Hi, we need a laboratory fluidized bed CVD reactor for the battery and catalyst groups who buy our vacuum gear. They coat small batches of powder: gas floats the grains and a vapour coats them. Plan on 20 a year. Batches run to 150 g or 150 ml, grains from 30 µm up, in a bed about 50 mm across. The bed must reach 180 °C within an hour and run from 5 mbar to atmospheric pressure, with up to 15 standard litres a minute of argon or nitrogen. The vapours are metal-organic, no chlorides. They condense below 70 °C and coat anything hot they touch. Users want the temperature at several depths and the pressure across the bed.

One person changes powders several times a week, so emptying should take one spanner at most and lose no powder. Nothing you can brush against should pass 60 °C. If something blocks, it must vent to the extraction, not throw its lid. It gets 750 x 750 mm of concrete floor, which may be drilled, and 1.8 m of height. Keep it under 20 kg, and let it take a 150 N shove at lid height.

The controller, evaporator and pump exist already. They give you 230 V, 24 V at up to 50 W, gas and vapour lines with 1/4 inch face seal nuts, a 12 mm pump hose, and a pressure sensor with one 1/4 inch face seal line and one 8 mm push-in hose. Customers keep KF and ISO-K spares, so the large vacuum joints follow those standards. We are a small machining and TIG welding shop: no moulds or dies, and one welder.

**Design reasoning**

**What the gas does to a 30 µm grain**

Fifteen standard litres a minute become about 25 L/min at 180 °C, or 415 cm³/s. In a 51 mm bore (20.4 cm²) that is 20 cm/s. A 30 µm grain of density 2,500 kg/m³ falls at about 4 cm/s in hot argon, so a plain tube of any height would send the fine end of the batch to the filter.

I therefore put a wide chamber on the tube. Its 153 mm bore has nine times the area, the gas slows to 2.3 cm/s, and the grains fall back. A cone of 48° half angle returns them to the bed, and a pleated 5 µm filter catches the rest. At low pressure the same mass flow is faster, so the user must turn it down.

A 150 ml batch stands 73 mm deep, and the tube goes on for about 415 mm above it, for expansion and splashing.

**Where the bed sits, and how the vapour reaches it**

The porous plate could lie in the bottom flange joint. Then either the bed starts below the heat, or the clamped seal is heated too. I lift the plate to 640 mm above the floor, inside the heated length and 250 mm above that joint.

Mixing vapour and gas under the plate is simplest, but the vapour would coat the 10 µm pores. So only clean gas passes the plate. The vapour goes up a central riser, through the distributor head, and leaves by a nozzle above the plate. Four 2.3 mm jets match the area of the 4.6 mm feed, and they dip 30° under a cap so that the settled bed does not run in.

The riser must stay above 70 °C. It is 6061, 20 mm outside and 10 mm inside, and it screws into a manifold with a 40 W cartridge heater. Over its 247 mm it conducts 167 × 236e-6 / 0.247 = 0.16 W/K; in stainless steel it would be a tenth of that. The price is that chlorides are ruled out for good.

**Emptying downward**

Scooping from the top means reaching 760 mm down past the lid. Taking the column down means undoing heater and hoses. Instead the distributor is a piston. With the foot clamp off, the gas unit slides down 207 mm onto a padded arm. The head's O-ring is then still 15 mm inside the bore, so the powder stays in the tube.

The user holds the head's neck with a 12 mm spanner, undoes the union nut by hand, sets the gas unit aside, screws a catch cup onto the neck and draws head and powder down. The cup holds 330 ml.

This asks for a smooth bore across the weld seams, so the tube is honed to 51 H8 after its flanges are welded on. A PTFE band guides the head. Its 2.5 mm FFKM O-ring has 2.0 mm of room, a squeeze of 20%.

**Heat in, and heat kept off hands**

At 180 °C, 52 mm of glass mat loses 2π × 0.05 × 0.53 × 160 / ln(83.5/31.5) = 27 W. Heating the gas takes another 37 W in argon, or 52 W in nitrogen. Four tapes in series give 240 W. The tube alone needs 1.9 kg × 500 × 160 = 150 kJ; with mats and powder I allow 270 kJ, or about 20 minutes before losses.

A 20 mm mat would be slimmer, but with 5 W/m²K leaving a shiny cover, its surface settles near 64 °C, over the limit. With 52 mm it stays near 40 °C. The jacket is sewn glass cloth with one slit and a hook-and-loop flap, so it comes off before the tube is washed. Its mains terminals sit in an earthed aluminium box.

**Joints, lid and blockages**

KF50 joints close the tube, KF25 the fill and exhaust ports, and ISO-K 160 the lid. Hinged clamps with wing nuts need no tool. Their 15° flanks pull the flanges onto a metal ring, which squeezes the 5 mm cord to 3.9 mm, or 22%.

Vacuum holds the lid with 2 kN. Without vacuum, its 27 N over the seal's 209 cm² lifts at 13 mbar, so a relief valve behind its own filter opens at 7 mbar. A second valve under the plate opens at 0.4 bar. Four screwed double claws hold the lid in every run: a blocked exhaust ends the vacuum, and a clogged vent filter could then let a loose lid lift. At 0.4 bar it pushes with 0.8 kN, and the claws hold it with 4 × 1.9 = 7.6 kN. Their bolts go in from below, clear of the port clamps, and take a 16 mm spanner when the lid comes off for cleaning; emptying leaves them alone.

The 2 mm walls are widest at the skirt, 157 mm across. As an endless tube it buckles at 2 × 193,000 / 0.91 × (2/155)³ = 0.9 MPa, nine times the air's pressure.

**A narrow stand under a tall column**

A 150 N push at 1.4 m is 210 N m. The reactor's 157 N, 0.3 m from the feet's line, resists with 47 N m. Standing free, it would need feet 1.3 m from its axis. So the feet are screwed to the floor, and the remaining 163 N m over 0.56 m pulls about 145 N on each of two anchors.

The frame is welded 50 mm square aluminium tube. In steel it would weigh 4 kg more and use up the mass limit. At the foot of the post, 199 N m on 5.9 cm³ gives 34 MPa, against about 65 MPa for welded 6063. Two saddles 60 mm apart hold the tube; the upper one takes 150 × 965 / 60 = 2.4 kN. It clamps, while the lower one only guides, so the warm tube can slide.

**Making twenty a year**

Vessel parts are 316L, mostly turned from bar or hollow bar, with a rolled cone and skirt. They are TIG welded with argon inside; the porous plate, screen and tap plug are laser welded. The KF50 flanges carry short necks, so the tube's seams are plain butts. Clamp jaws, saddles and boxes are milled from 6061, and links are laser cut. Guards and knob grips are printed in PA12, which needs no mould.

I buy the porous plate, filters, relief valves, heaters, temperature probes, O-rings, feet and fasteners. The valve bellows are edge-welded from foil.

**Order of assembly**

The stand is welded, fitted with feet and saddles, and anchored. The gas unit is built on the bench with valves, heater, guard, riser and head, pushed into the honed tube and clamped. The column goes onto the saddles, where a collar carries it while the caps are screwed on. Then come the jacket, the chamber on its neck clamp, the lid with filter and ports, its four claws, and the thermowell with its five-point probe.

**Check against the brief**

The model that follows has no relief valve on the vapour path, no heating on the chamber and no perforated guards yet, and its terminal box still sits in the jacket; it can't be released before these four are settled.

- Batch and bed: met. The plate is 50 mm, the bore 51 mm, and 150 ml fits. Retention of 30 µm grains is calculated and to be tested.
- 180 °C within an hour: the power suffices; to be tested. A shallow bed at full flow stays cooler than the wall, so users must go by the bed probe.
- 5 mbar to atmospheric: met for strength; leak rate to be tested.
- 15 L/min: to be tested near atmospheric pressure with a loaded filter; missed at low pressure, where so much gas would carry the powder off. Does the buyer need full flow only near atmospheric pressure? At 5 mbar, the same gas speed allows 15 × 5 / 1013 = 0.07 L/min.
- Vapour path above 70 °C: to be tested up to the bed, missed beyond it. The chamber, its filters and the exhaust are unheated, and at 0.07 L/min the gas brings them under 0.3 W, so unused vapour condenses there and can clog both filters. They must be heated above 70 °C, under a mat of their own. The nozzle's jets and the hot upper end of the head's bore will coat in use; the nozzle unscrews for replacement, and the straight bore can then be brushed.
- Temperature at several depths: met. With the thermowell down on its stop, the probe's five junctions, ordered 12 mm apart, lie 17 to 65 mm above the plate, in a full bed of 73 mm. Pressure across the bed: met only after a subtraction, since the lower tap lies under the plate and its screen, whose own drop must be measured empty.
- Emptying with one spanner: met. Powder loss is to be tested.
- Venting: the chamber's valve opens below the lid's lifting pressure, and the other one relieves the space under the plate; full flow to be tested. Missed for the vapour path, which has no relief of its own: a blocked nozzle leaves it at the evaporator's pressure. This path needs a relief valve to the extraction, kept above 70 °C and set to suit the evaporator. Both chamber filters need cleaning after a blow.
- 60 °C to the touch: missed. The cover over the terminal box, where insulation gives way to metal, is estimated at 80 °C. The bare tube next to the jacket's ends, the metal that comes out of the heated manifold's guard and the chamber, once heated under its mat, also need measuring. A warning label won't do: the terminal box must move out onto the cable, so that the full mat closes over its place. Its lid now earths the cover's foil and anchors the cable, so the jacket needs a new earth and a new anchor for them. Perforated guards must cover the bare tube and whatever else passes 60 °C, within the 1.5 kg left under the mass limit.
- Floor: met, 650 x 646 mm without loose leads. Height: met in use, 1.61 m; missed for drawing out the thermowell, which needs about 2.45 m. Can the buyer clear that height for the moment?
- Under 20 kg: to be weighed when complete; I estimate 16 to 18.5 kg without the guards, the chamber's heating and mat, and the vapour path's relief valve, which must share the 1.5 kg left.
- 150 N at the lid: met by calculation, only when anchored. Loose, it tips at about 34 N, so the anchors are compulsory.
- KF and ISO-K joints, connections and supplies: met. Jacket and feed heater take 240 W at 230 V and 40 W at 24 V.
- Twenty a year without moulds or dies: met for what we machine and TIG weld. Laser work, sheet rolling, printing, sewing, springs and bellows must go to outside shops.

design.py (build123d, millimetres) builds the pieces and their assembly, and ends with product, the parts list, where each made piece names the folder of its shop programs. Its other words: bodies: what moves as one, the first standing still; joins: how the copies of a body hold; joints: a tree, each at 0 in the pose drawn; after: joints that move first; holds_by: the pair that keeps a setting, or hand, or load; stops: copies that meet at the end of a range; followers: pushed along until they touch; springs: their two ends; cables: drawn only; order: each copy with the way it comes from, and how far; show: about six seconds of the product at work; comes_out: pulls right out; beside: lies by the product; flexes: a piece that bends as the hinge; yearly: how many are made in a year; spec: the ratings, loads, sizes and flows of such a product; turn: leaves its place by turning; tools: tool points with their payload. Part 1 of 4:

FILE: design.py
"""Laboratory fluidized bed CVD reactor: 50 mm distributor, 200 C, 1 mbar to atmospheric pressure."""

from math import cos, radians, sin, sqrt, tan
from types import SimpleNamespace as Sizes

from build123d import *


# Azimuths count from the front (-y) toward the right (+x).

# Fits and edges
SLIP, PIN_PLAY, TUBE_PLAY = 0.1, 0.1, 0.3
PIN_PRESS, PAD_PRESS = 0.02, 0.04
LIP_EDGE, EDGE = 0.3, 1

# Standard fasteners, by their thread's diameter
COARSE = {3: 0.5, 4: 0.7, 5: 0.8, 6: 1, 8: 1.25, 10: 1.5}  # ISO 261 pitch
CORE = {d: round(d - pitch, 1) for d, pitch in COARSE.items()}
CAP_HEAD = {3: 5.5, 4: 7, 6: 10}  # ISO 4762
CAP_KEY = {3: 2.5, 4: 3, 6: 5}
WASHERS = {4: Sizes(d=8, bore=4.3, t=0.5), 5: Sizes(d=10, bore=5.3, t=1), 10: Sizes(d=18, bore=10.5, t=1.6)}  # DIN 6798, ISO 7089, ISO 7092
WASHER_T = WASHERS[5].t
TAP_ROOM = 3

# Small flanges, ISO 2861 (KF)
RIM, TAPER, RECESS_DEPTH = 3, 15, 2.5
WEB, LIP, CORD = 3.9, 2, 5
WEB_RIM, LEAD_IN = 0.6, 2
BEAD_W, BEAD_H = 3, 0.3
KF50 = Sizes(d=75, recess=52.2, lip=52, ring_bore=50.4, seal=55, tube=55, bore=51, length=28)
KF25 = Sizes(d=40, recess=26.2, lip=26, ring_bore=24, seal=28, tube=28, bore=24, length=22)

# Hinged KF clamps: hinge toward +y, swing bolt toward -y, wing nut toward +x
TUBE_CLAMP = Sizes(kf=KF50, d=94, t=20, bore=58, pin=4, hinge_x=9, hinge_y=52, knuckle=7,
                   link_r=5, link_floor=44, bolt_y=54, lug_end=60, bolt_length=48, pull=18)  # the nut backs off 24, for the 22 that an unsqueezed O-ring holds the lugs apart
PORT_CLAMP = Sizes(kf=KF25, d=55, t=16, bore=32, pin=3, hinge_x=7, hinge_y=30, knuckle=6,
                   link_r=4.5, link_floor=24, bolt_y=31.5, lug_end=36.5, bolt_length=40, pull=8)
JAW_GAP, JAW_FILLET, GROOVE_ROOM, LIP_ROOM = 2.5, 3.5, 4.5, 3
LUG_X, PIVOT_X = 13, 7.5
LINK_T, LINK_SLOT = 2.5, 2.7
BOLT_D, BOLT_PLAIN, BOLT_SLOT, BOLT_EDGE = 5, 16, 5.3, 0.6
BOLT_PITCH = COARSE[BOLT_D]
EYE_D, EYE_T, EYE_ROOM = 9, 5.1, 5
PORT_WING = Sizes(span=28, h=23, t=3.5, gap=10, sweep=32, dish=0.7, rim=1.5, hub_d=10, hub_top=9, hub_h=9)
TUBE_WING = Sizes(span=25, h=13, t=2, gap=17, hub_d=10, hub_top=8, hub_h=6.5)  # DIN 315
NECK_CLAMP_TURN, FILL_CLAMP_TURN, EXHAUST_CLAMP_TURN = 209, 190, 10
FOOT_CLAMP_TURN = 270
NECK_CLAMP_SWIVEL = (13, 363)  # the loosened clamp turns on its flanges until the wing nut meets the pressure tap
PORT_WING_TURNS = (0, 78)

# Lid joint, ISO 1609 (ISO-K 160)
ISO_D, ISO_T, ISO_EDGE, RIM_GROOVE_R = 180, 12, 0.7, 1.5
ISO_RECESS, ISO_RECESS_DEPTH = 153, 4.5
CLAW_IN, CLAW_OUT, CLAW_DEPTH = 165, 175, 2
ISO_LIP, ISO_RING_BORE = 152.7, 148
ISO_SEAL, ISO_CORD, OUTER_RING_BORE = 158, 5.3, 172
OUTER_RING_D, OUTER_RING_EDGE = 179, 0.4
OUTER_RING_GAP, OUTER_RING_TURN = 5, -34

# Four ISO-K double claws hold the lid in every run; their bolts go in from below, so that the port clamps swing clear over them
CLAW_BOLT = Sizes(d=10, length=40, af=16, head=6.4, hole=10.5, circle=196)  # ISO 4017
CLAW_W, CLAW_BACK, CLAW_SKIRT, CLAW_BEVEL = 18, 11, 8, 4
CLAW_PLAY, CLAW_TOOTH = 0.5, 3.5
HEEL_FROM, HEEL_TO = 6, 11
CLAW_HEEL = ISO_T + WEB / 2 - CLAW_DEPTH
CLAW_NOSE = (CLAW_BOLT.circle - CLAW_IN) / 2 - CLAW_PLAY
CLAW_CHEEK = (CLAW_BOLT.circle - ISO_D) / 2 - CLAW_PLAY
CLAW_THROAT = CLAW_DEPTH + CLAW_PLAY
CLAW_TURN = 22  # leaves finger room at the port clamps' wing nuts, and clears the relief valve

# Disengagement chamber
FLARE_D, FLARE_H, CONE_H = 62, 7.5, 42.5
CONE_LAND = 3  # width of the 2 mm wall where it is faced square
SKIRT_D, SKIRT_H, SEAM_TURN = 157, 47.5, 29
SHEET, ROOT_GAP = 2, 0.2
SHELL_D, SHELL_H = 160, 92
SHELL_SOCKET = 5

# Heights
Z_FOOT = 390  # middle of the lower joint
Z_NECK = 1160
Z_PLATE = 640  # top of the distributor, whose whole head lies in the heated length
Z_TUBE = Z_FOOT + WEB / 2 + KF50.length
TUBE_LENGTH = Z_NECK - Z_FOOT - WEB - 2 * KF50.length
Z_CONE = Z_NECK + WEB / 2 + KF50.length
Z_SKIRT = Z_CONE + CONE_H
Z_SHELL = Z_SKIRT + SKIRT_H
Z_TOP_FLANGE = Z_SHELL + SHELL_H
Z_LID_SEAL = Z_TOP_FLANGE + ISO_T + WEB / 2
Z_LID = Z_LID_SEAL + WEB / 2
Z_LID_TOP = Z_LID + ISO_T
Z_PORT = Z_LID_TOP + KF25.length + WEB / 2

# Ports
PORT_CIRCLE, PORT_AZIMUTH = 100, 51.5  # forward of the feedthrough, so that the clamps come off
LID_WALL = ISO_T - ISO_RECESS_DEPTH
STUB_SPIGOT, CAP_T = 27, 5
BARB_D, BARB_ROOT, BARB_BORE, BARB_LENGTH = 12, 10.8, 8, 38
BARBS, BARB_PITCH = 4, 7
BARB_LAND, BARB_NECK, BARB_TIP = 1.5, 2, 9.4
BARB_BACKS = range(BARB_LENGTH - BARBS * BARB_PITCH, BARB_LENGTH, BARB_PITCH)

# Exhaust filter: 310 cm2 of pleated metal fibre, which take 0.9 mbar at 20 l/min of argon, an eighth of the relief's setting
FILTER_D, FILTER_LENGTH, FILTER_CAP = 40, 100, 3
PLEATS, PLEAT_DEPTH, PLEAT_WALL = 32, 5, 1.1  # measured along the radius; the medium is 0.35 thick
FILTER_STUB = Sizes(d=20, bore=16, h=6)
FILTER_THREAD, FILTER_PITCH = 16, 1.5
FILTER_SOCKET, FILTER_FUNNEL, FILTER_DROP = 19, 3, 18
NIPPLE_AF, NIPPLE_HEX, NIPPLE_NECK = 22, 8, 10
NIPPLE_BORE, NIPPLE_RELIEF = 10, 13.8
EXHAUST_LENGTH = KF25.length + LID_WALL + FILTER_DROP

# Relief valve in the back of the chamber, behind a filter of its own (145 cm2, 1.8 mbar at 20 l/min)
Z_VENT = Z_SHELL + 60
VENT_BOSS = Sizes(d=28, h=17, hole=25, spigot=4.5)
VENT_FILTER = Sizes(length=50, stud=8)
VENT_SEAL, VENT_CORD, VENT_GROOVE_D, VENT_GROOVE_H = 17, 1.5, 20.8, 1.15
VENT_VALVE = Sizes(af=24, hexagon=10, d=22, body=34, stud=12, barb=26, bore=10, port=8)

# Feedthrough: weld boss, and a coupling with a bored-through gland for a 10 mm tube welded on it
HEX_AF, HEX_TURN = 24, 22
BOSS_NECK, BOSS_HEX, THREAD_SHOWING, COUPLING_H = 10, 19, 4.5, 28
GLAND_COLLAR_D, GLAND_COLLAR_H, GLAND_HEX = 22.5, 4.5, 7
NUT_AF, NUT_H, NUT_GAP, NUT_TURN = 19, 15, 4, 32
NUT_CONE = Sizes(d=18, top=15, h=2)
PIPE_THREAD, PIPE_PITCH, PIPE_CORE = 16.66, 1.337, 15  # G3/8, ISO 228
Z_COUPLING = Z_LID_TOP + BOSS_NECK + BOSS_HEX + THREAD_SHOWING
Z_GLAND = Z_COUPLING + COUPLING_H + GLAND_COLLAR_H
Z_NUT = Z_GLAND + GLAND_HEX + NUT_GAP

# Inside the feedthrough
PASSAGE, BOSS_BORE = 10.2, 10.5  # the gland alone guides the lance
BOSS_D, BOSS_SPIGOT = 20, 16
NOSE_D, NOSE_H, ENGAGED, RELIEF = 14.3, 6.5, 12, 2.5
NOSE_SEAT_D, NOSE_SEAT_H = 12.1, 2
NOSE_SEAL, NOSE_CORD = 12, 1.5
PLUG_LENGTH = THREAD_SHOWING + ENGAGED + NOSE_H
SOCKET_THREAD, SOCKET_CORE = ENGAGED + 2, ENGAGED + 4
SOCKET_SEAL, SOCKET_DEPTH = ENGAGED + 4.7, ENGAGED + NOSE_H
GLAND_SPIGOT, GLAND_STUB, GLAND_EDGE = 16, 11, 0.7
NUT_THREAD, NUT_PITCH = 16, 1
NUT_CROWN, NUT_TAPPED, NUT_RUN_OUT = 3, 10, 2
FERRULE_D, FERRULE_TIP = 13.4, 11.2
FERRULE_CONE, FERRULE_COLLAR, FERRULE_ROOM = 4, 2, 1
Z_GLAND_TOP = Z_GLAND + GLAND_HEX + GLAND_STUB
BACK_FERRULE_H = Z_NUT + NUT_H - NUT_CROWN - Z_GLAND_TOP - FERRULE_COLLAR

# Lance: a thermowell whose head stops the tip 11 above the distributor, 3 above its nozzle
LANCE_D = 10
LANCE_BORE, LANCE_DROP, TIP_CLEAR = 7, 25, 11
TIP_H, TIP_SPIGOT, TIP_EDGE = 3, 2, 1.5
HEAD_D, HEAD_H, HEAD_EDGE, HEAD_SOCKET = 18, 24, 0.5, 6
HEAD_SCREW, HEAD_SCREW_LENGTH, HEAD_SCREW_Z = 4, 6, 18
Z_LANCE = Z_PLATE + TIP_CLEAR + LANCE_DROP + TIP_H
Z_HEAD = Z_NUT + NUT_H + NUT_PITCH + LANCE_DROP
LANCE_LENGTH = Z_HEAD + HEAD_SOCKET - Z_LANCE

# Bed probe; its short lead is unplugged before the lid comes off
PROBE_D, PROBE_LENGTH = 6, 860
POT_D, POT_H, BOOT_H = 12, 28, 12
LEAD_D, LEAD_BEND = 4, 25
PROBE_PLUG = Sizes(d=15, length=45, grip=13, ring=12, boot_d=6, boot=12, wall=2, mouth=8, pins=10, pin_d=0.8, pin_circle=7)
Z_LEAD = Z_HEAD + HEAD_H + POT_H + BOOT_H

# Upper pressure tap; the pipe bears 30 N sideways at the union's end
TAP_AZIMUTH, TAP_BELOW = -19, 12.5
TAP_D, TAP_BORE = 6, 4
TAP_PLUG = 4
TAP_STRAIGHT, TAP_BEND_R, TAP_DROOP, TAP_LEG = 24, 12, 21, 19
TAP_START = KF50.bore / 2
UNION_LENGTH, UNION_GRIP, UNION_WEB = 36, 15, 3
PIPE_END = Sizes(bore=TAP_D, body=10, collar=12)
HOSE_END = Sizes(bore=8, body=13, collar=15)
COLLAR_T, COLLAR_RIM, COLLAR_ROUND = 3, 2, 0.8
COLLAR_WALL, COLLAR_SUNK, COLLET_BITE = 0.8, 5, 0.1

# Plenum, and under it the manifold: one valve feeds fluidizing and purge gas to the plenum, the other precursor to the riser
PLENUM_H, PLENUM_TIP_D, PLENUM_BORE, PLENUM_SOCKET = 36, 33, 30, 1
FUNNEL_FROM, FUNNEL_TO, PLENUM_TAP_Z = 8, 19, 27
MANIFOLD_W, MANIFOLD_END = 35, 42
WELD_SOCKET, INLET_X, OUTLET_PITCH, OUTLET_DEPTH = 2, 22, 12.5, 20
VALVE_ROOM, VALVE_FLOOR = 18, 16.5
SEAT_BORE, SEAT_CONE, SEAT_END = 5, 1.5, 3.5
Z_PLENUM = Z_FOOT - WEB / 2 - KF50.length - PLENUM_H
Z_INLET = Z_PLENUM + PLENUM_SOCKET - MANIFOLD_W / 2

# The plenum's own relief valve, on a face seal 1/4, and the screen over its mouth
PLENUM_RELIEF_AZIMUTH = -60
PLENUM_VALVE = Sizes(af=19.05, nut=20.6, socket=12.7, d=14, body=20, barb=20, barb_d=8, port=5)
SEAL_GASKET = Sizes(d=11.9, bore=5.6, t=0.7)
SCREEN_T, SCREEN_HOLE, DUST_SEAL, DUST_CORD = 1, 21, 19, 2.5

# Feed heater: it holds the manifold at up to 80 C with 27 W; a cut-out on the block breaks its circuit at 95 C and stays open until it is reset
FEED_CUTOUT = Sizes(x=-20, below=8, stud=4, length=4.5, tap=6, core=8, af=16, hexagon=3, d=15, h=13, tab_w=4.8, tab_t=0.5, tab=6, tab_pitch=11, button=3)
FEED_HEATER = Sizes(d=6.5, length=30, play=0.04, below=9, screw=4, screw_length=5)
FEED_SENSOR = Sizes(d=6, length=5, af=8, hexagon=6, tap=6.5, core=8.5, above=2)
FEED_LEAD_D, SENSOR_LEAD_D = 3, 2.2
FEED_PLUG = Sizes(d=15, length=45, grip=13, ring=12, boot_d=6, boot=12, wall=2, mouth=8, pins=2, pin_d=1.2, pin_circle=5)
SENSOR_PLUG = Sizes(w=16, t=8, length=20, blade_w=2.4, blade_t=0.8, blade=12, pitch=7.9)
FEED_PLUG_AT, FEED_SENSOR_PLUG_AT = (150, -120, FEED_PLUG.d / 2), (190, -120, SENSOR_PLUG.t / 2)

# Guard round the manifold, in two halves; an air gap keeps it under 40 C. Sizes count from the middle of the block
GUARD = Sizes(end=57.5, top=26, front=26, back=44, wall=2, r=4, play=0.2, knob_hole=42, plenum_hole=40, inlet_hole=20, reset_hole=3)
GUARD_POST = Sizes(x=38, z=15.5, w=12.5)
GUARD_SCREW = Sizes(d=2.9, length=13, head=5.5, head_h=2.4, x=46, z=20.5, seat=5, pilot=2.3, pilot_depth=10)  # ISO 7049
FEED_GLAND = Sizes(x=38, af=15, hexagon=3.5, d=15, length=18, dome=3, bore=5.5, hole=12.4)
FEED_GLAND_NUT = Sizes(d=12, af=17, h=5)

# Distributor; depths count down from the underside of its plate
PLATE_D, PLATE_T = 50, 3
DIST_HEAD_D, DIST_HEAD_H, DIST_NECK_D, DIST_NECK_H = 50.4, 26, 14, 40
DIST_MOUTH, DIST_MOUTH_DEPTH, DIST_ROOM, DIST_ROOM_DEPTH, DIST_POST = 47, 2.5, 42, 22, 12
GAS_HOLES, GAS_CIRCLE = 4, 35
HOT_SEAL, HOT_CORD = 46, 2.5  # squeezed 19% in the honed bore, 51 H8, and 13% at least when the head lies against its band
HOT_GROOVE_D, HOT_GROOVE_W, HOT_GROOVE_AT = 47, 3.4, 19
BAND_GROOVE_D, BAND_T, BAND_W, BAND_GROOVE_W, BAND_GAP, BAND_AT = 47.8, 1.5, 9.5, 9.7, 4, 10
Z_DIST_HEAD = Z_PLATE - PLATE_T
Z_DIST_NECK = Z_DIST_HEAD - DIST_HEAD_H - DIST_NECK_H

# Precursor nozzle in the middle of the plate; its four jets have the area of the feed's bore, and point downward
NOZZLE = Sizes(af=14, h=8, seat=10, cone_d=13.4, thread=8, pitch=1, stud=8, relief_d=6.6, relief=2, bore_top=5.5, tap=10, core=13)
JETS, JET_D, JET_DIP, JET_DEPTH = 4, 2.3, 30, 5
NOZZLE_CONE = (NOZZLE.cone_d - NOZZLE.seat) / 2 / tan(radians(JET_DIP))

# Riser, and the hand-tight union that joins it to the head's neck with 1 of play all round
RISER_D, RISER_BORE = 20, 10
RISER_THREAD, RISER_PITCH, RISER_STUD, RISER_RELIEF_D, RISER_RELIEF = 16, 1, 10, 14.5, 2
RISER_TAP, RISER_CORE = 11.5, 13
RISER_SEAL, RISER_CORD, RISER_SEAL_BORE = 14, 1.5, 16.8
RISER_LEAD_IN, RISER_LEAD_ANGLE = 1.4, 20  # ISO 3601-2; the mouth is 17.8 across, the stretched O-ring 17.5
RISER_MOUTH = RISER_SEAL_BORE + 2 * RISER_LEAD_IN * tan(radians(RISER_LEAD_ANGLE))
RISER_LAND_D, RISER_LAND = 16.6, 1  # pushes the O-ring through the lead-in into the plain bore
RISER_NECK = RISER_LAND + RISER_RELIEF
RISER_COLLAR = Sizes(d=25, h=5, float=1, gap=0.1)
FACE_SEAL, FACE_CORD, FACE_GROOVE_BORE, FACE_GROOVE_H = 16, 2, 14.8, 1.5
FACE_GROOVE_D = FACE_SEAL + 2 * FACE_CORD
RISER_SCREEN_D, NECK_FUNNEL = 12, 9
NECK_THREAD = Sizes(d=32, pitch=1.5, length=10, nose_d=30, nose=2.5)
NECK_FLATS = Sizes(af=12, length=10, z=18)  # a spanner (ISO 691) holds the head against the nut, below the tube's mouth; z is their middle over the neck's end
UNION_NUT_BACK = 4
UNION_NUT_DROP = RISER_COLLAR.gap + RISER_COLLAR.h + UNION_NUT_BACK
RISER_LENGTH = Z_DIST_NECK - RISER_COLLAR.gap - Z_PLENUM

# Catch cup: 330 ml, for a batch of up to 200 ml
CUP = Sizes(d=120, h=46, wall=2.5, floor=3, foot=50, corner=3)
CUP_AT = (-180, -20, 0)

# Inlets and lower pressure tap: face seal 1/4 male, 9/16-18
SEAL_THREAD, SEAL_PITCH = 14.29, 1.411
SEAL_BORE, SEAL_BEAD, SEAL_PROUD = 4.6, 7.85, 0.4
SEAL_NOSE_D, SEAL_NOSE, SEAL_TO_HEX = 12.2, 4.8, 15.7
INLET_D, INLET_STUB = 10, 22
INLET_AF, INLET_HEX = 16, 7
Y_INLET = WELD_SOCKET - MANIFOLD_W / 2 - INLET_STUB - INLET_HEX - SEAL_TO_HEX

# Bonnets of the bellows-sealed inlet valves; heights count outward from the manifold's end face
BONNET_W, BONNET_SPIGOT, BONNET_T, BONNET_H = 30, 2.5, 5, 30
BONNET_NECK, BONNET_SHOULDER, BONNET_EDGE = 15, 21, 0.5
BONNET_CORD, BONNET_GROOVE_D, BONNET_GROOVE_H = 1.5, 21.8, 1.15
BONNET_SCREW, BONNET_SCREW_LENGTH = 4, 12
BONNET_HOLE, BONNET_TAP, BONNET_SQUARE = 4.5, 9, 22
WELD_LIP, LIP_RELIEF_D, LIP_RELIEF_W = 0.4, 13.4, 1.1  # the bellows is edge-welded to a thin lip at each end
BONNET_LIP = WELD_LIP + LIP_RELIEF_W
SPRING_ROOM, SPRING_FLOOR = 12, 15.5
BUSH_BORE, BUSH_D, BUSH_LENGTH = 5, 8, 10
BUSH_FLANGE, BUSH_FLANGE_T = 11, 1.5

# Their stems, drawn open
VALVE_LIFT = 3
STEM_D, STEM_END = 4.95, 2.5
BELLOWS_D, BELLOWS_BORE = 15, 8.5
BELLOWS_FITTED, BELLOWS_FREE = 10, 11.5
SPRING_D, SPRING_WIRE, SPRING_COILS = 9.5, 1, 5
SPRING_FITTED, SPRING_FREE = 14.5, 22  # lifts with 21 to 30 N against the vacuum's 11 N and the bellows' 2 N
CLIP_D, CLIP_T, CLIP_GROOVE, CLIP_GROOVE_W = 9, 0.7, 4, 0.9  # DIN 6799
POPPET_H, POPPET_POCKET, POPPET_DEPTH = 7, 5, 5
VALVE_TIP_D, VALVE_TIP_H, VALVE_TIP_SHANK = 9, 3, 4.7
TIP_PIN = Sizes(d=2, length=14, wall=0.4, slot=0.2, spring=0.05, play=0.3, z=2.2)  # ISO 8752
BELLOWS_AT = -BONNET_SPIGOT - BONNET_LIP - BELLOWS_FITTED
POPPET_AT = BELLOWS_AT - POPPET_H
SPRING_AT = SPRING_FLOOR + BUSH_FLANGE_T
CLIP_AT = SPRING_AT + SPRING_FITTED + WASHER_T
STEM_LENGTH = CLIP_AT + STEM_END - POPPET_AT
CLIP_GROOVE_Z = CLIP_AT + CLIP_T - CLIP_GROOVE_W - POPPET_AT

# Their knobs
KNOB_D, KNOB_H, KNOB_EDGE = 30, 29, 1
GRIP_D, GRIP_CROWN, GRIP_PLAY = 40, 4, 0.2
KNOB_THREAD, KNOB_PITCH, KNOB_MOUTH = 18, 1.5, 18.4
KNOB_SKIRT, KNOB_TAPPED, KNOB_FLOOR = 8.5, 20.5, 23
FLUTES, FLUTE_R, FLUTE_DEPTH = 6, 8, 2
PAD_D, PAD_H, PAD_SUNK = 6, 4.5, 3
STOP_SCREW, STOP_SCREW_LENGTH = 4, 6
STOP_SINK, STOP_SEAT, STOP_Z = 7.5, 13.7, 5.5
KNOB_AT = BONNET_SHOULDER - STOP_SCREW / 2 - STOP_Z

# Stand, welded from square aluminium tube; its four feet must be screwed to the floor, and it then bears a push of 200 N at the lid
FRAME_TUBE, FRAME_WALL, RAIL_WALL = 50, 2, 1.5
RAIL_LENGTH, BEAM_LENGTH, POST_LENGTH, ARM_LENGTH = 640, 550, 440, 100
REST_PAD = Sizes(w=45, length=65, t=3, y=10)
FRAME_VENT = 6
END_CAP = Sizes(t=3, plug=6, wall=2, press=0.1)
FOOT_THREAD = 8
FOOT = Sizes(d=40, rim=4, top_d=16, h=8, hexagon=5, stud=40)
FOOT_LUG = Sizes(reach=40, w=22, t=4, hole=9)
ANCHOR = Sizes(d=7.5, length=60, af=13, head=5, flange=17, flange_t=1.5)
FOOT_NUT = Sizes(d=FOOT_THREAD, af=13, h=6.8)  # ISO 4032
RIVET_NUT = Sizes(d=11, length=16, flange=15, flange_t=1.5)
FOOT_Y, Z_RAIL, Y_POST_FACE = 300, 22, 75
Z_BASE = Z_RAIL + FRAME_TUBE / 2
Z_POST = Z_RAIL + FRAME_TUBE
Y_POST = Y_POST_FACE + FRAME_TUBE / 2
X_RAIL = (BEAM_LENGTH + FRAME_TUBE) / 2

# Saddles, their caps, the tube's collar and the earth point
Z_GUIDE, Z_SADDLE = 435, 495
SADDLE_W, SADDLE_T, SADDLE_GAP, SADDLE_CORNER = 90, 24, 2, 8
SADDLE_SCREW, SADDLE_SCREW_LENGTH, SADDLE_SCREW_X, SADDLE_TAP = 6, 20, 14, 17
SADDLE_HOLE, SADDLE_SINK = 6.6, 11
BACKING = Sizes(w=45, h=80, t=6, r=3)
REST_D, REST_T = 67, 4
CAP_DEPTH, CAP_CORNER, GUIDE_PLAY = 36, 2, 0.4
CAP_SCREW_X, CAP_SCREW_LENGTH, CAP_SEAT, CAP_TAP = 36, 30, 15, 17
CLAMP_CAP = Sizes(face_y=-SADDLE_GAP / 2, bore=KF50.tube)
GUIDE_CAP = Sizes(face_y=SADDLE_GAP / 2, bore=KF50.tube + GUIDE_PLAY)
EARTH_SCREW, EARTH_SCREW_LENGTH, EARTH_TAP = 4, 8, 9
EARTH_Y, EARTH_TURN = 62, 37
EARTH_LUG = Sizes(t=0.8, reach=16, neck=3, barrel=7, barrel_d=3.6, wire_z=2)

# Heating jacket: cable toward -y, slit toward +y, turned as a whole on the tube
JACKET_D, JACKET_TURN = 173, -46
Z_COVER, COVER_H = 579, 500
DOME_H, DOME_RIM, DOME_RIM_ARC = 15, 10, 60
DOME_CROWN = DOME_RIM + (DOME_H - DOME_RIM) / (1 - sin(radians(DOME_RIM_ARC)))
DOME_W = DOME_RIM + (DOME_CROWN - DOME_RIM) * cos(radians(DOME_RIM_ARC))
GATHERS, GATHER_R, GATHER_DEPTH = 100, 1.5, 1
SEAM_INSET, SEAM_THREAD = 3, 0.6
R_COVER = JACKET_D / 2
Z_JACKET = Z_COVER + COVER_H / 2
JACKET_H = COVER_H + 2 * DOME_H

# Its layers and closure; arcs are in degrees
CLOTH, LINER_CLOTH, END_CLOTH, TUCK = 1, 0.5, 2, 10
SLIT, LINER_SLIT = 2, 0.5
LINER_BORE = KF50.tube - 0.3  # the closed flap squeezes the liner onto the tube
MAT_T, R_MAT = (20, 20, 12), 31.5
MAT_HEIGHTS = [JACKET_H - 2 * END_CLOTH - step for step in (0, 8, 26)]  # stepped under the domed ends
FLAP_H, FLAP_ARC, HOOK_ARC, WEBBING_ARC = 490, 40, 16, 10
R_LINER = LINER_BORE / 2 + LINER_CLOTH

# Its electric parts
# 32 passes of cord lie beside the bed and two run on above it, with 12% of the power. With the sensor at 200 C, the wall beside the bed
# stays within about 10 K of it at any flow, and the wall above is cooler. Holding takes 25 to 100 W; at the full 240 W the cord is 120 K over the wall.
Z_TAPE, TAPE_AZIMUTHS = 588, (-137, -58, 58, 137)
TAPE_HEM, TAPE_ARC, TAPE_T, TAB_H = 8, 76, 0.5, 6
HEAT_CORD, CORD_PASSES, CORD_STEP, CORD_LOW, CORD_BED, CORD_HIGH = 3, 8, 9.5, 11, 145, 467
CORD_END = (CORD_PASSES - 1) * CORD_STEP / 2
Z_SENSOR, SENSOR_AZIMUTH = 708, 10
THERMOCOUPLE = Sizes(t=3, h=16, arc=11)
CUTOUT = Sizes(t=3.5, h=22, arc=15)
WIRE_D = 1.5
R_WIRE = R_MAT - HEAT_CORD / 2 - 0.5

# Heater cable
Z_ENTRY, CABLE_D = 643, 6.5
ENTRY_GLAND = Sizes(d=17, length=25, dome=4, flange_d=29, flange_t=3, af=18, hexagon=4, cap_z=10, cap_h=9)
RELIEF_THREAD, RELIEF_PITCH, RELIEF_INSIDE = 12, 1.5, 8
ENTRY_HOLE, EYELET = 13, Sizes(d=22, bore=12.5, t=0.2)
STRAP_AT, STRAP_WAY = (-125, -121, Z_ENTRY - 66), (-0.3, -0.25, -0.92)
STRAP_W, STRAP_T, STRAP_ROLL = 12, 1.5, 11
STRAP_LOOP, STRAP_CENTRE = 42, (-13, -16, -12)
HEATER_PLUG = Sizes(d=28, length=70, grip=24, ring=18, boot_d=12, boot=20, wall=3, mouth=10, pins=3, pin_d=1.6, pin_circle=12)
BREAKOUT = Sizes(d=9, length=30, branch_d=4.5, branch_x=5)
BREAKOUT_AT, PLUG_AT, SENSOR_PLUG_AT = (-105, -280, BREAKOUT.d / 2), (-105, -400, HEATER_PLUG.d / 2), (-60, -400, SENSOR_PLUG.t / 2)

# Terminal box behind the cable entry; x runs round the jacket, y up and z outward from its back
BOX = Sizes(w=42, h=72, depth=27, r=4, room_w=36, room_h=54, room_r=5, floor=6)
BOX_SCREW, BOX_SCREW_LENGTH, BOX_SCREW_Y, BOX_TAP = 3, 10, 31.5, 8
BOX_HOLE, BOX_SINK, BOX_SEAT = 3.4, 6, 3.5
BLOCK = Sizes(w=21, h=18, t=14, seat=4.5, pitch=13, screw_d=4, screw_sunk=3, screw_pitch=9, wire_z=7)
BLOCK_AT, BOX_EARTH_AT, POWER_BUSH_AT, SENSOR_BUSH_AT, GLAND_AT = (0, 2), (-13, -21), (0, 21), (12, 21), (0, -15)
WIRE_BUSH = Sizes(d=9, bore=7, flange=11, flange_t=1, grip=0.2)
R_BOX, Z_BOX = R_MAT + MAT_T[0], Z_ENTRY - GLAND_AT[1]
BOX_LID_T = R_COVER - CLOTH - R_BOX - BOX.depth
Z_BUSH = Z_BOX + POWER_BUSH_AT[1]
MAT_WINDOWS = [Sizes(z=Z_BUSH, h=15, arc=36), Sizes(z=Z_BOX, h=BOX.h, arc=45), Sizes(z=Z_BOX, h=BOX.h, arc=35)]

UP = (Align.CENTER, Align.CENTER, Align.MIN)
DOWN = (Align.CENTER, Align.CENTER, Align.MAX)


def polar(azimuth, r, z=0):
    return (r * sin(radians(azimuth)), -r * cos(radians(azimuth)), z)


def half_section(*points):
    """A face through (radius, height) points, to be revolved about z."""
    with BuildSketch(Plane.XZ) as face:
        with BuildLine():
            Polyline(*points, close=True)
        make_face()
    return face.sketch


def sleeve(d, bore, height):
    with BuildPart() as part:
        with BuildSketch():
            Circle(d / 2)
            Circle(bore / 2, mode=Mode.SUBTRACT)
        extrude(amount=height)
    return part.part


def sector(r, t, height, arc, azimuth=0, z=0):
    """Part of a cylinder wall, centred on an azimuth and on the height z."""
    with BuildPart() as part:
        with BuildSketch(Plane.XZ.rotated((0, 0, azimuth - 90 - arc / 2))):
            with Locations((r + t / 2, z)):
                Rectangle(t, height)
        revolve(axis=Axis.Z, revolution_arc=arc)
    return part.part


def slit_arc(r, gap):
    """Degrees of a wrap that leaves this gap at the radius r."""
    return 360 - gap / r / radians(1)


def hexagon(af, z, height):
    """A spanner hexagon with its corners turned off at 30 degrees; one corner points to +x."""
    r, land = af / sqrt(3) + 0.1, af / 2 - 0.3
    drop = (r - land) * tan(radians(30))
    with BuildPart() as part:
        with BuildSketch(Plane.XY.offset(z)):
            RegularPolygon(af / 2, 6, major_radius=False)
        extrude(amount=height)
        revolve(half_section((0, z), (land, z), (r, z + drop), (r, z + height - drop), (land, z + height), (0, z + height)), Axis.Z, mode=Mode.INTERSECT)
    return part.part


# Stand


def frame_tube(length, wall=FRAME_WALL):
    """Along z, about its middle."""
    with BuildPart() as tube:
        with BuildSketch():
            RectangleRounded(FRAME_TUBE, FRAME_TUBE, wall)
            Rectangle(FRAME_TUBE - 2 * wall, FRAME_TUBE - 2 * wall, mode=Mode.SUBTRACT)
        extrude(amount=length / 2, both=True)
    return tube.part


def make_side_rail():
    """Its underside, +y, takes the feet's rivet nuts."""
    with BuildPart() as rail:
        add(frame_tube(RAIL_LENGTH, RAIL_WALL))
        with BuildSketch(Plane.XZ):
            with GridLocations(0, 2 * FOOT_Y, 1, 2):
                Circle(RIVET_NUT.d / 2)
        extrude(amount=-FRAME_TUBE, mode=Mode.SUBTRACT)
    return rail.part


def make_cross_beam():
    """Its underside, -y, is vented for welding."""
    with BuildPart() as beam:
        add(frame_tube(BEAM_LENGTH))
        with Locations(Plane.XZ.offset(FRAME_TUBE / 2)):
            CounterSinkHole(FRAME_VENT / 2, FRAME_VENT / 2 + LIP_EDGE, FRAME_WALL, 90)
    return beam.part


def make_rest_arm():
    """Stops and carries the lowered gas unit while the distributor's O-ring is still 15 inside the bore."""
    return frame_tube(ARM_LENGTH, RAIL_WALL)


def make_rest_pad():
    with BuildPart() as pad:
        Box(REST_PAD.w, REST_PAD.length, REST_PAD.t, align=UP)
    return pad.part


def post_screws():
    return [(x, z - Z_POST) for z in (Z_GUIDE, Z_SADDLE) for x in (-SADDLE_SCREW_X, SADDLE_SCREW_X)]


def make_post():
    """The saddles' screws go in through the back wall and clamp the front wall under the backing plate."""
    with BuildPart() as post:
        with Locations((0, 0, POST_LENGTH / 2)):
            add(frame_tube(POST_LENGTH))
        for hole, side in ((SADDLE_HOLE, -1), (SADDLE_SINK, 1)):
            with Locations(*[Plane((x, side * FRAME_TUBE / 2, z), z_dir=(0, side, 0)) for x, z in post_screws()]):
                CounterSinkHole(hole / 2, hole / 2 + LIP_EDGE, FRAME_WALL, 90)
    return post.part


def make_backing_plate():
    """Leads the pull of the saddles' screws into the post's side walls."""
    with BuildPart() as plate:
        with BuildSketch():
            RectangleRounded(BACKING.w, BACKING.h, BACKING.r)
            with GridLocations(2 * SADDLE_SCREW_X, Z_SADDLE - Z_GUIDE, 2, 2):
                Circle(SADDLE_HOLE / 2, mode=Mode.SUBTRACT)
        extrude(amount=BACKING.t)
    return plate.part


def saddle_plan():
    with BuildSketch() as plan:
        with Locations((0, SADDLE_GAP / 2)):
            Rectangle(SADDLE_W, Y_POST_FACE - SADDLE_GAP / 2, align=(Align.CENTER, Align.MIN))
        chamfer(plan.vertices().group_by(Axis.Y)[-1], SADDLE_CORNER)
        Circle(KF50.tube / 2, mode=Mode.SUBTRACT)
    return plan.sketch


def make_saddle():
    with BuildPart() as saddle:
        extrude(saddle_plan(), amount=SADDLE_T / 2, both=True)
        with Locations(Plane.XZ.offset(-Y_POST_FACE)):
            with GridLocations(2 * SADDLE_SCREW_X, 0, 2, 1):
                Hole(SADDLE_SCREW / 2, SADDLE_TAP)
                Hole(CORE[SADDLE_SCREW] / 2, SADDLE_TAP + TAP_ROOM)
        with Locations(Plane.XZ):
            with GridLocations(2 * CAP_SCREW_X, 0, 2, 1):
                Hole(SADDLE_SCREW / 2, CAP_TAP)
                Hole(CORE[SADDLE_SCREW] / 2, CAP_TAP + TAP_ROOM)
        with Locations((0, EARTH_Y, SADDLE_T / 2)):
            Hole(EARTH_SCREW / 2, EARTH_TAP)
            Hole(CORE[EARTH_SCREW] / 2, EARTH_TAP + TAP_ROOM)
    return saddle.part


def cap_plan(sizes):
    with BuildSketch() as plan:
        with Locations((0, -CAP_DEPTH)):
            Rectangle(SADDLE_W, CAP_DEPTH + sizes.face_y, align=(Align.CENTER, Align.MIN))
        chamfer(plan.vertices().group_by(Axis.Y)[0], CAP_CORNER)
        Circle(sizes.bore / 2, mode=Mode.SUBTRACT)
    return plan.sketch


def saddle_cap(sizes):
    with BuildPart() as cap:
        extrude(cap_plan(sizes), amount=SADDLE_T / 2, both=True)
        with Locations(Plane.XZ.offset(CAP_DEPTH)):
            with GridLocations(2 * CAP_SCREW_X, 0, 2, 1):
                CounterBoreHole(SADDLE_HOLE / 2, SADDLE_SINK / 2, CAP_DEPTH - CAP_SEAT)
    return cap.part


def make_clamp_cap():
    """Stops short of the saddle, so its screws squeeze the tube."""
    return saddle_cap(CLAMP_CAP)


def make_guide_cap():
    """Seats on the saddle and lets the warm tube slide."""
    return saddle_cap(GUIDE_CAP)


def make_end_cap(wall):
    plug = FRAME_TUBE - 2 * wall + END_CAP.press
    with BuildPart() as cap:
        Box(FRAME_TUBE, FRAME_TUBE, END_CAP.t, align=UP)
        fillet(cap.edges().filter_by(Axis.Z), FRAME_WALL)
        chamfer(cap.edges().group_by(Axis.Z)[-1], EDGE)
        Box(plug, plug, END_CAP.plug, align=DOWN)
        Box(plug - 2 * END_CAP.wall, plug - 2 * END_CAP.wall, END_CAP.plug, align=DOWN, mode=Mode.SUBTRACT)
    return cap.part


def make_levelling_foot():
    """The lug takes the floor anchor."""  # the stud turns in the base and lifts the stand by up to 15
    with BuildPart() as foot:
        with BuildSketch():
            with Locations((FOOT_LUG.reach / 2, 0)):
                SlotCenterToCenter(FOOT_LUG.reach, FOOT_LUG.w)
            with Locations((FOOT_LUG.reach, 0)):
                Circle(FOOT_LUG.hole / 2, mode=Mode.SUBTRACT)
        extrude(amount=FOOT_LUG.t)
        revolve(half_section((0, 0), (FOOT.d / 2, 0), (FOOT.d / 2, FOOT.rim), (FOOT.top_d / 2, FOOT.h), (0, FOOT.h)), Axis.Z)
        add(hexagon(FOOT_NUT.af, FOOT.h, FOOT.hexagon))
        Cylinder(FOOT_THREAD / 2, FOOT.h + FOOT.hexagon + FOOT.stud, align=UP)
    return foot.part


def make_floor_anchor():
    """Concrete screw for a 6 mm hole, set once the stand is level; its flange bears on z = 0."""  # the 56 of its shank that lie in the floor are left off
    with BuildPart() as anchor:
        Cylinder(ANCHOR.d / 2, FOOT_LUG.t, align=DOWN)
        Cylinder(ANCHOR.flange / 2, ANCHOR.flange_t, align=UP)
        add(hexagon(ANCHOR.af, ANCHOR.flange_t, ANCHOR.head))
    return anchor.part


def make_rivet_nut():
    """The flange bears on z = 0."""  # drawn without the bulge that setting raises behind the wall
    with BuildPart() as nut:
        Cylinder(RIVET_NUT.flange / 2, RIVET_NUT.flange_t, align=DOWN)
        Cylinder((RIVET_NUT.d + PAD_PRESS) / 2, RIVET_NUT.length, align=UP)
        Hole(FOOT_THREAD / 2)
    return nut.part


# Flanges and seals; a flange's face is z = 0 and its tube points up


def kf_back(kf, r):
    """Height of a KF flange's 15 degree back over its face."""
    return RIM + (kf.d / 2 - r) * tan(radians(TAPER))


def kf_outline(kf, bore, neck):
    """From the bore through recess, face and rim, up the back to the neck."""
    return [(bore / 2, RECESS_DEPTH), (kf.recess / 2, RECESS_DEPTH), (kf.recess / 2, 0), (kf.d / 2, 0), (kf.d / 2, RIM), (neck / 2, kf_back(kf, neck / 2))]


def make_foot_flange():
    """KF50 weld flange. The collar at its end melts into the bead of the orbital weld;
    the cone behind its recess leads the distributor's O-ring into the bore and sheds powder."""
    r, end = KF50.tube / 2, KF50.length
    collar = [(r, end - BEAD_W), (r + BEAD_H, end - BEAD_W + EDGE), (r + BEAD_H, end)]
    with BuildPart() as flange:
        revolve(half_section(*kf_outline(KF50, KF50.bore, KF50.tube), *collar, (KF50.bore / 2, end)), Axis.Z)
        with Locations((0, 0, RECESS_DEPTH)):
            Cone(KF50.recess / 2, KF50.bore / 2, LEAD_IN, align=UP, mode=Mode.SUBTRACT)
    return flange.part


def make_tap_flange():
    """KF50 weld flange with a hole for the pressure tap."""
    with BuildPart() as flange:
        add(make_foot_flange())
        with BuildSketch(Plane.XZ):
            with Locations((0, TAP_BELOW)):
                Circle((TAP_D + SLIP) / 2)
        extrude(amount=KF50.d / 2, mode=Mode.SUBTRACT)
    return flange.part


def make_neck_flange():
    """KF50 weld flange that flares into the cone without a ledge."""
    waist, end = KF50.length - FLARE_H, KF50.length
    flare = [(KF50.tube / 2, waist), (FLARE_D / 2, end), (FLARE_D / 2 - CONE_LAND, end), (KF50.bore / 2, waist)]
    with BuildPart() as flange:
        revolve(half_section(*kf_outline(KF50, KF50.bore, KF50.tube), *flare), Axis.Z)
    return flange.part


def centring_ring(lip, bore, seal, cord):
    """The web is the metal stop of the joint; its rim is hollowed for the O-ring."""
    with BuildPart() as ring:
        Cylinder(lip / 2, WEB + 2 * LIP)
        chamfer(ring.edges().filter_by(GeomType.CIRCLE), LIP_EDGE)
        Cylinder(seal / 2 + WEB_RIM, WEB)
        Torus((seal + cord) / 2, cord / 2, mode=Mode.SUBTRACT)
        Hole(bore / 2)
    return ring.part


def make_neck_ring():
    return centring_ring(KF50.lip, KF50.ring_bore, KF50.seal, CORD)


def make_port_ring():
    return centring_ring(KF25.lip, KF25.ring_bore, KF25.seal, CORD)


def make_lid_ring():
    return centring_ring(ISO_LIP, ISO_RING_BORE, ISO_SEAL, ISO_CORD)


def make_outer_ring():
    """Split ring that backs the lid's O-ring and leaves it room to bulge."""
    with BuildPart() as ring:
        Cylinder(OUTER_RING_D / 2, WEB)
        chamfer(ring.edges().filter_by(GeomType.CIRCLE), OUTER_RING_EDGE)
        Hole(OUTER_RING_BORE / 2)
        Box(OUTER_RING_GAP, ISO_D, WEB, align=(Align.CENTER, Align.MAX, Align.CENTER), mode=Mode.SUBTRACT)
    return ring.part


# Reactor tube, distributor and plenum


def make_reactor_tube():
    """Once both flanges and the collar are welded on, the bore is honed through them and their seams to 51 H8, Ra 0.4."""
    return sleeve(KF50.tube, KF50.bore, TUBE_LENGTH)


def make_rest_collar():
    """Tacked to the tube in three places; it lies on the upper saddle and carries the column when the cap is loose."""
    return sleeve(REST_D, KF50.tube + TUBE_PLAY, REST_T)


def bent_pipe(d, bore, way, first, radius, angle, second):
    """Leaves the origin along way and bends about x."""
    start, setback = Vector(way), radius * tan(radians(abs(angle) / 2))
    corner = start * (first + setback)
    with BuildPart() as pipe:
        with BuildLine() as path:
            FilletPolyline((0, 0, 0), corner, corner + start.rotate(Axis.X, angle) * (setback + second), radius=radius)
        with BuildSketch(Plane((0, 0, 0), z_dir=way)):
            Circle(d / 2)
            Circle(bore / 2, mode=Mode.SUBTRACT)
        sweep(path=path.line)
    return pipe.part


def make_tap_pipe():
    """Its inner end is drilled out as a seat for the porous plug."""
    with BuildPart() as pipe:
        add(bent_pipe(TAP_D, TAP_BORE, (0, -1, 0), TAP_STRAIGHT, TAP_BEND_R, TAP_DROOP, TAP_LEG))
        with Locations(Plane.ZX):
            Hole((TAP_BORE + SLIP) / 2, TAP_PLUG)
    return pipe.part


def make_tap_union():
    """Push-in reducing union; the 6 mm end is at z = 0."""
    end, step, small, large = UNION_LENGTH - COLLAR_T, UNION_GRIP + UNION_WEB, PIPE_END.body / 2, HOSE_END.body / 2
    with BuildPart() as union:
        revolve(half_section((0, COLLAR_T), (small, COLLAR_T), (small, step), (large, step + UNION_WEB), (large, end), (0, end)), Axis.Z)
        with Locations(Plane((0, 0, COLLAR_T), z_dir=(0, 0, -1))):
            CounterBoreHole((TAP_D - COLLET_BITE) / 2, TAP_D / 2 + COLLAR_WALL, COLLAR_SUNK, UNION_GRIP - COLLAR_T)
        with Locations((0, 0, end)):
            CounterBoreHole(HOSE_END.bore / 2, HOSE_END.bore / 2 + COLLAR_WALL, COLLAR_SUNK, end - step)
        Hole(TAP_BORE / 2)
    return union.part


def make_release_collar(end):
    """The union's end face is z = 0."""
    with BuildPart() as collar:
        with Locations((0, 0, COLLAR_T)):
            Cylinder(end.bore / 2 + COLLAR_WALL, COLLAR_T + COLLAR_SUNK, align=DOWN)
            Cylinder(end.collar / 2, COLLAR_RIM, align=DOWN)
        fillet(collar.edges().group_by(Axis.Z)[-1], COLLAR_ROUND)
        Hole(end.bore / 2)
    return collar.part


def make_riser():
    """Leads the precursor to the head's neck, sealed from the fluidizing gas at both ends. Its thick aluminium wall, screwed into the manifold
    down to the shoulder at z = 0, keeps the vapour between the manifold's warmth and about 115 C."""
    stud, relief, land, collar, top = RISER_THREAD / 2, RISER_RELIEF_D / 2, RISER_LAND_D / 2, RISER_COLLAR.d / 2, RISER_LENGTH
    with BuildPart() as riser:
        revolve(half_section((0, -RISER_STUD), (stud - EDGE, -RISER_STUD), (stud, EDGE - RISER_STUD), (stud, -RISER_NECK),
                             (relief, -RISER_NECK), (relief, -RISER_LAND), (land, -RISER_LAND), (land, 0),
                             (RISER_D / 2, 0), (RISER_D / 2, top - RISER_COLLAR.h), (collar, top - RISER_COLLAR.h), (collar, top), (0, top)), Axis.Z)
        with Locations((0, 0, top - FACE_GROOVE_H)):
            add(sleeve(FACE_GROOVE_D, FACE_GROOVE_BORE, FACE_GROOVE_H), mode=Mode.SUBTRACT)
        with Locations((0, 0, top)):
            CounterBoreHole(RISER_BORE / 2, RISER_SCREEN_D / 2, SCREEN_T)
    return riser.part


def make_riser_screen():
    """Keeps grains that stray through the nozzle off the precursor valve; it lies open to the brush whenever the bed is emptied."""
    with BuildPart() as screen:
        Cylinder((RISER_SCREEN_D + PAD_PRESS) / 2, SCREEN_T, align=DOWN)
    return screen.part

def neck_socket():
    """The room for the threaded end of the head's neck, which seats on z = 0."""
    t = NECK_THREAD
    with BuildPart() as socket:
        Cylinder((t.d - t.pitch) / 2, t.length, align=UP)
        with Locations((0, 0, t.nose)):
            Cylinder(t.d / 2, t.length - t.nose, align=UP)
    return socket.part


def make_union_nut():
    """It seats on the neck's end, at z = 0, and not on the riser's collar, which can shift under it; the O-ring is then squeezed 20%."""
    c, height = RISER_COLLAR, UNION_NUT_DROP + NECK_THREAD.length
    with BuildPart() as nut:
        with Locations((0, 0, -UNION_NUT_DROP)):
            add(fluted(height))
        add(neck_socket(), mode=Mode.SUBTRACT)
        CounterBoreHole(RISER_D / 2 + c.float, c.d / 2 + c.float, c.gap + c.h)
    return nut.part


def head_blank():
    """The distributor's head as it is turned: the post, grooves for the guide band and the O-ring, and the neck with the precursor's bore."""
    t, end = NECK_THREAD, -DIST_HEAD_H - DIST_NECK_H
    with BuildPart() as blank:
        Cylinder(DIST_HEAD_D / 2, DIST_HEAD_H, align=DOWN)
        chamfer(blank.edges().group_by(Axis.Z)[0], EDGE)
        Cylinder(DIST_POST / 2, PLATE_T, align=UP)
        Cylinder(DIST_NECK_D / 2, -end, align=DOWN)
        revolve(half_section((0, end), (t.nose_d / 2, end), (t.nose_d / 2, end + t.nose), (t.d / 2, end + t.nose + EDGE), (t.d / 2, end + t.length), (0, end + t.length)), Axis.Z)
        for root, width, depth in ((HOT_GROOVE_D, HOT_GROOVE_W, HOT_GROOVE_AT), (BAND_GROOVE_D, BAND_GROOVE_W, BAND_AT)):
            with Locations((0, 0, -depth - width / 2)):
                add(sleeve(KF50.tube, root, width), mode=Mode.SUBTRACT)
        with Locations(Plane((0, 0, end), z_dir=(0, 0, -1))):
            CounterSinkHole(SEAL_BORE / 2, NECK_FUNNEL / 2, counter_sink_angle=90)
        with Locations((0, 0, PLATE_T)):
            Hole(NOZZLE.thread / 2, NOZZLE.tap)
            Hole((NOZZLE.thread - NOZZLE.pitch) / 2, NOZZLE.core)
    return blank.part


def head_holes():
    return [polar(360 * (k + 0.5) / GAS_HOLES, GAS_CIRCLE / 2) for k in range(GAS_HOLES)]


def make_distributor_head():
    """Only fluidizing gas enters the room under the plate. The precursor goes up through neck and post, and first meets the gas in the bed."""
    with BuildPart() as head:
        add(head_blank())
        for d, depth in ((DIST_MOUTH, DIST_MOUTH_DEPTH), (DIST_ROOM, DIST_ROOM_DEPTH)):
            with Locations((0, 0, -depth)):
                add(sleeve(d, DIST_POST, depth), mode=Mode.SUBTRACT)
        with Locations(*head_holes()):
            Hole(SEAL_BORE / 2, DIST_HEAD_H)
        with BuildSketch(Plane.XY.offset(NECK_FLATS.z - DIST_HEAD_H - DIST_NECK_H)):
            with GridLocations(NECK_FLATS.af + DIST_NECK_D, 0, 2, 1):
                Rectangle(DIST_NECK_D, DIST_NECK_D)
        extrude(amount=NECK_FLATS.length / 2, both=True, mode=Mode.SUBTRACT)
    return head.part


def jets():
    """The mouth of each jet, in the middle of the nozzle's cone, and the way in which it blows."""
    return [Plane(polar(azimuth, (NOZZLE.seat + NOZZLE.cone_d) / 4, NOZZLE_CONE / 2), z_dir=polar(azimuth, cos(radians(JET_DIP)), -sin(radians(JET_DIP))))
            for azimuth in range(0, 360, 360 // JETS)]


def make_precursor_nozzle():
    """Blows the vapour over the plate from under its cap, so that the settled bed cannot run in. It seats on the post at z = 0."""
    n, r = NOZZLE, NOZZLE.thread / 2
    with BuildPart() as nozzle:
        revolve(half_section((0, -n.stud), (r - BOLT_EDGE, -n.stud), (r, BOLT_EDGE - n.stud), (r, -n.relief), (n.relief_d / 2, -n.relief), (n.relief_d / 2, 0),
                             (n.seat / 2, 0), (n.cone_d / 2, NOZZLE_CONE), (0, NOZZLE_CONE)), Axis.Z)
        add(hexagon(n.af, NOZZLE_CONE, n.h - NOZZLE_CONE))
        with Locations((0, 0, n.bore_top)):
            Cylinder(SEAL_BORE / 2, n.bore_top + n.stud, align=DOWN, mode=Mode.SUBTRACT)
        with Locations(*jets()):
            Hole(JET_D / 2, JET_DEPTH)
    return nozzle.part


def make_guide_band():
    """Keeps the head's steel off the bore, and wipes the bore ahead of the O-ring."""
    return sector(BAND_GROOVE_D / 2, BAND_T, BAND_W, slit_arc(BAND_GROOVE_D / 2, BAND_GAP))


def make_distributor_plate():
    """Porous: the gas passes, the powder stays. It is welded to the head all round its rim and round the post."""
    return sleeve(PLATE_D, DIST_POST + SLIP, PLATE_T)


def make_plenum_screen():
    """Welded into the foot ring; it keeps dust out of the open plenum and off the gas valve."""
    return sleeve(KF50.ring_bore - SLIP, SCREEN_HOLE, SCREEN_T)


def make_catch_cup():
    """Screws onto the head's neck in the riser's place. It is the handle that draws the head out, and takes the bed as this runs off the plate."""
    c, bottom = CUP, CUP.floor + NECK_THREAD.length
    inner, under = c.d / 2 - c.wall, bottom - c.floor
    with BuildPart() as cup:
        revolve(half_section((0, 0), (c.foot / 2, 0), (c.foot / 2, under), (c.d / 2 - c.corner, under), (c.d / 2, under + c.corner), (c.d / 2, c.h),
                             (inner, c.h), (inner, bottom + c.corner), (inner - c.corner, bottom), (0, bottom)), Axis.Z)
        with Locations((0, 0, c.floor)):
            add(neck_socket(), mode=Mode.SUBTRACT)
    return cup.part


def make_tap_filter():
    """Porous plug that keeps powder out of the upper tap."""
    with BuildPart() as plug:
        Cylinder(TAP_BORE / 2, TAP_PLUG, align=UP)
    return plug.part


def make_plenum_cone():
    """The hole toward -y takes the gland of the lower pressure tap, the other one that of the relief valve."""
    outside = [(PLENUM_TIP_D / 2, 0), (PLENUM_TIP_D / 2, FUNNEL_FROM - EDGE), (KF50.tube / 2, FUNNEL_TO - EDGE), (KF50.tube / 2, PLENUM_H)]
    inside = [(KF50.bore / 2, PLENUM_H), (KF50.bore / 2, FUNNEL_TO), (PLENUM_BORE / 2, FUNNEL_FROM), (PLENUM_BORE / 2, 0)]
    with BuildPart() as cone:
        revolve(half_section(*outside, *inside), Axis.Z)
        with BuildSketch(Plane.XZ, Plane.XZ.rotated((0, 0, PLENUM_RELIEF_AZIMUTH))):
            with Locations((0, PLENUM_TAP_Z)):
                Circle((INLET_D + SLIP) / 2)
        extrude(amount=KF50.tube, mode=Mode.SUBTRACT)
    return cone.part


def make_plenum_relief():
    """Check valve with a face seal 1/4 female, whose bead is z = 0; its stub takes an 8 mm hose to the extraction."""
    v = PLENUM_VALVE
    shoulder = v.nut - v.socket + v.body
    with BuildPart() as valve:
        add(hexagon(v.af, -v.socket, v.nut))
        Cylinder(v.d / 2, shoulder, align=UP)
        Cylinder(SEAL_THREAD / 2, v.socket, align=DOWN, mode=Mode.SUBTRACT)
        with Locations((0, 0, shoulder)):
            add(sleeve(v.barb_d, v.port, v.barb))
    return valve.part


def make_seal_gasket():
    return sleeve(SEAL_GASKET.d, SEAL_GASKET.bore, SEAL_GASKET.t)
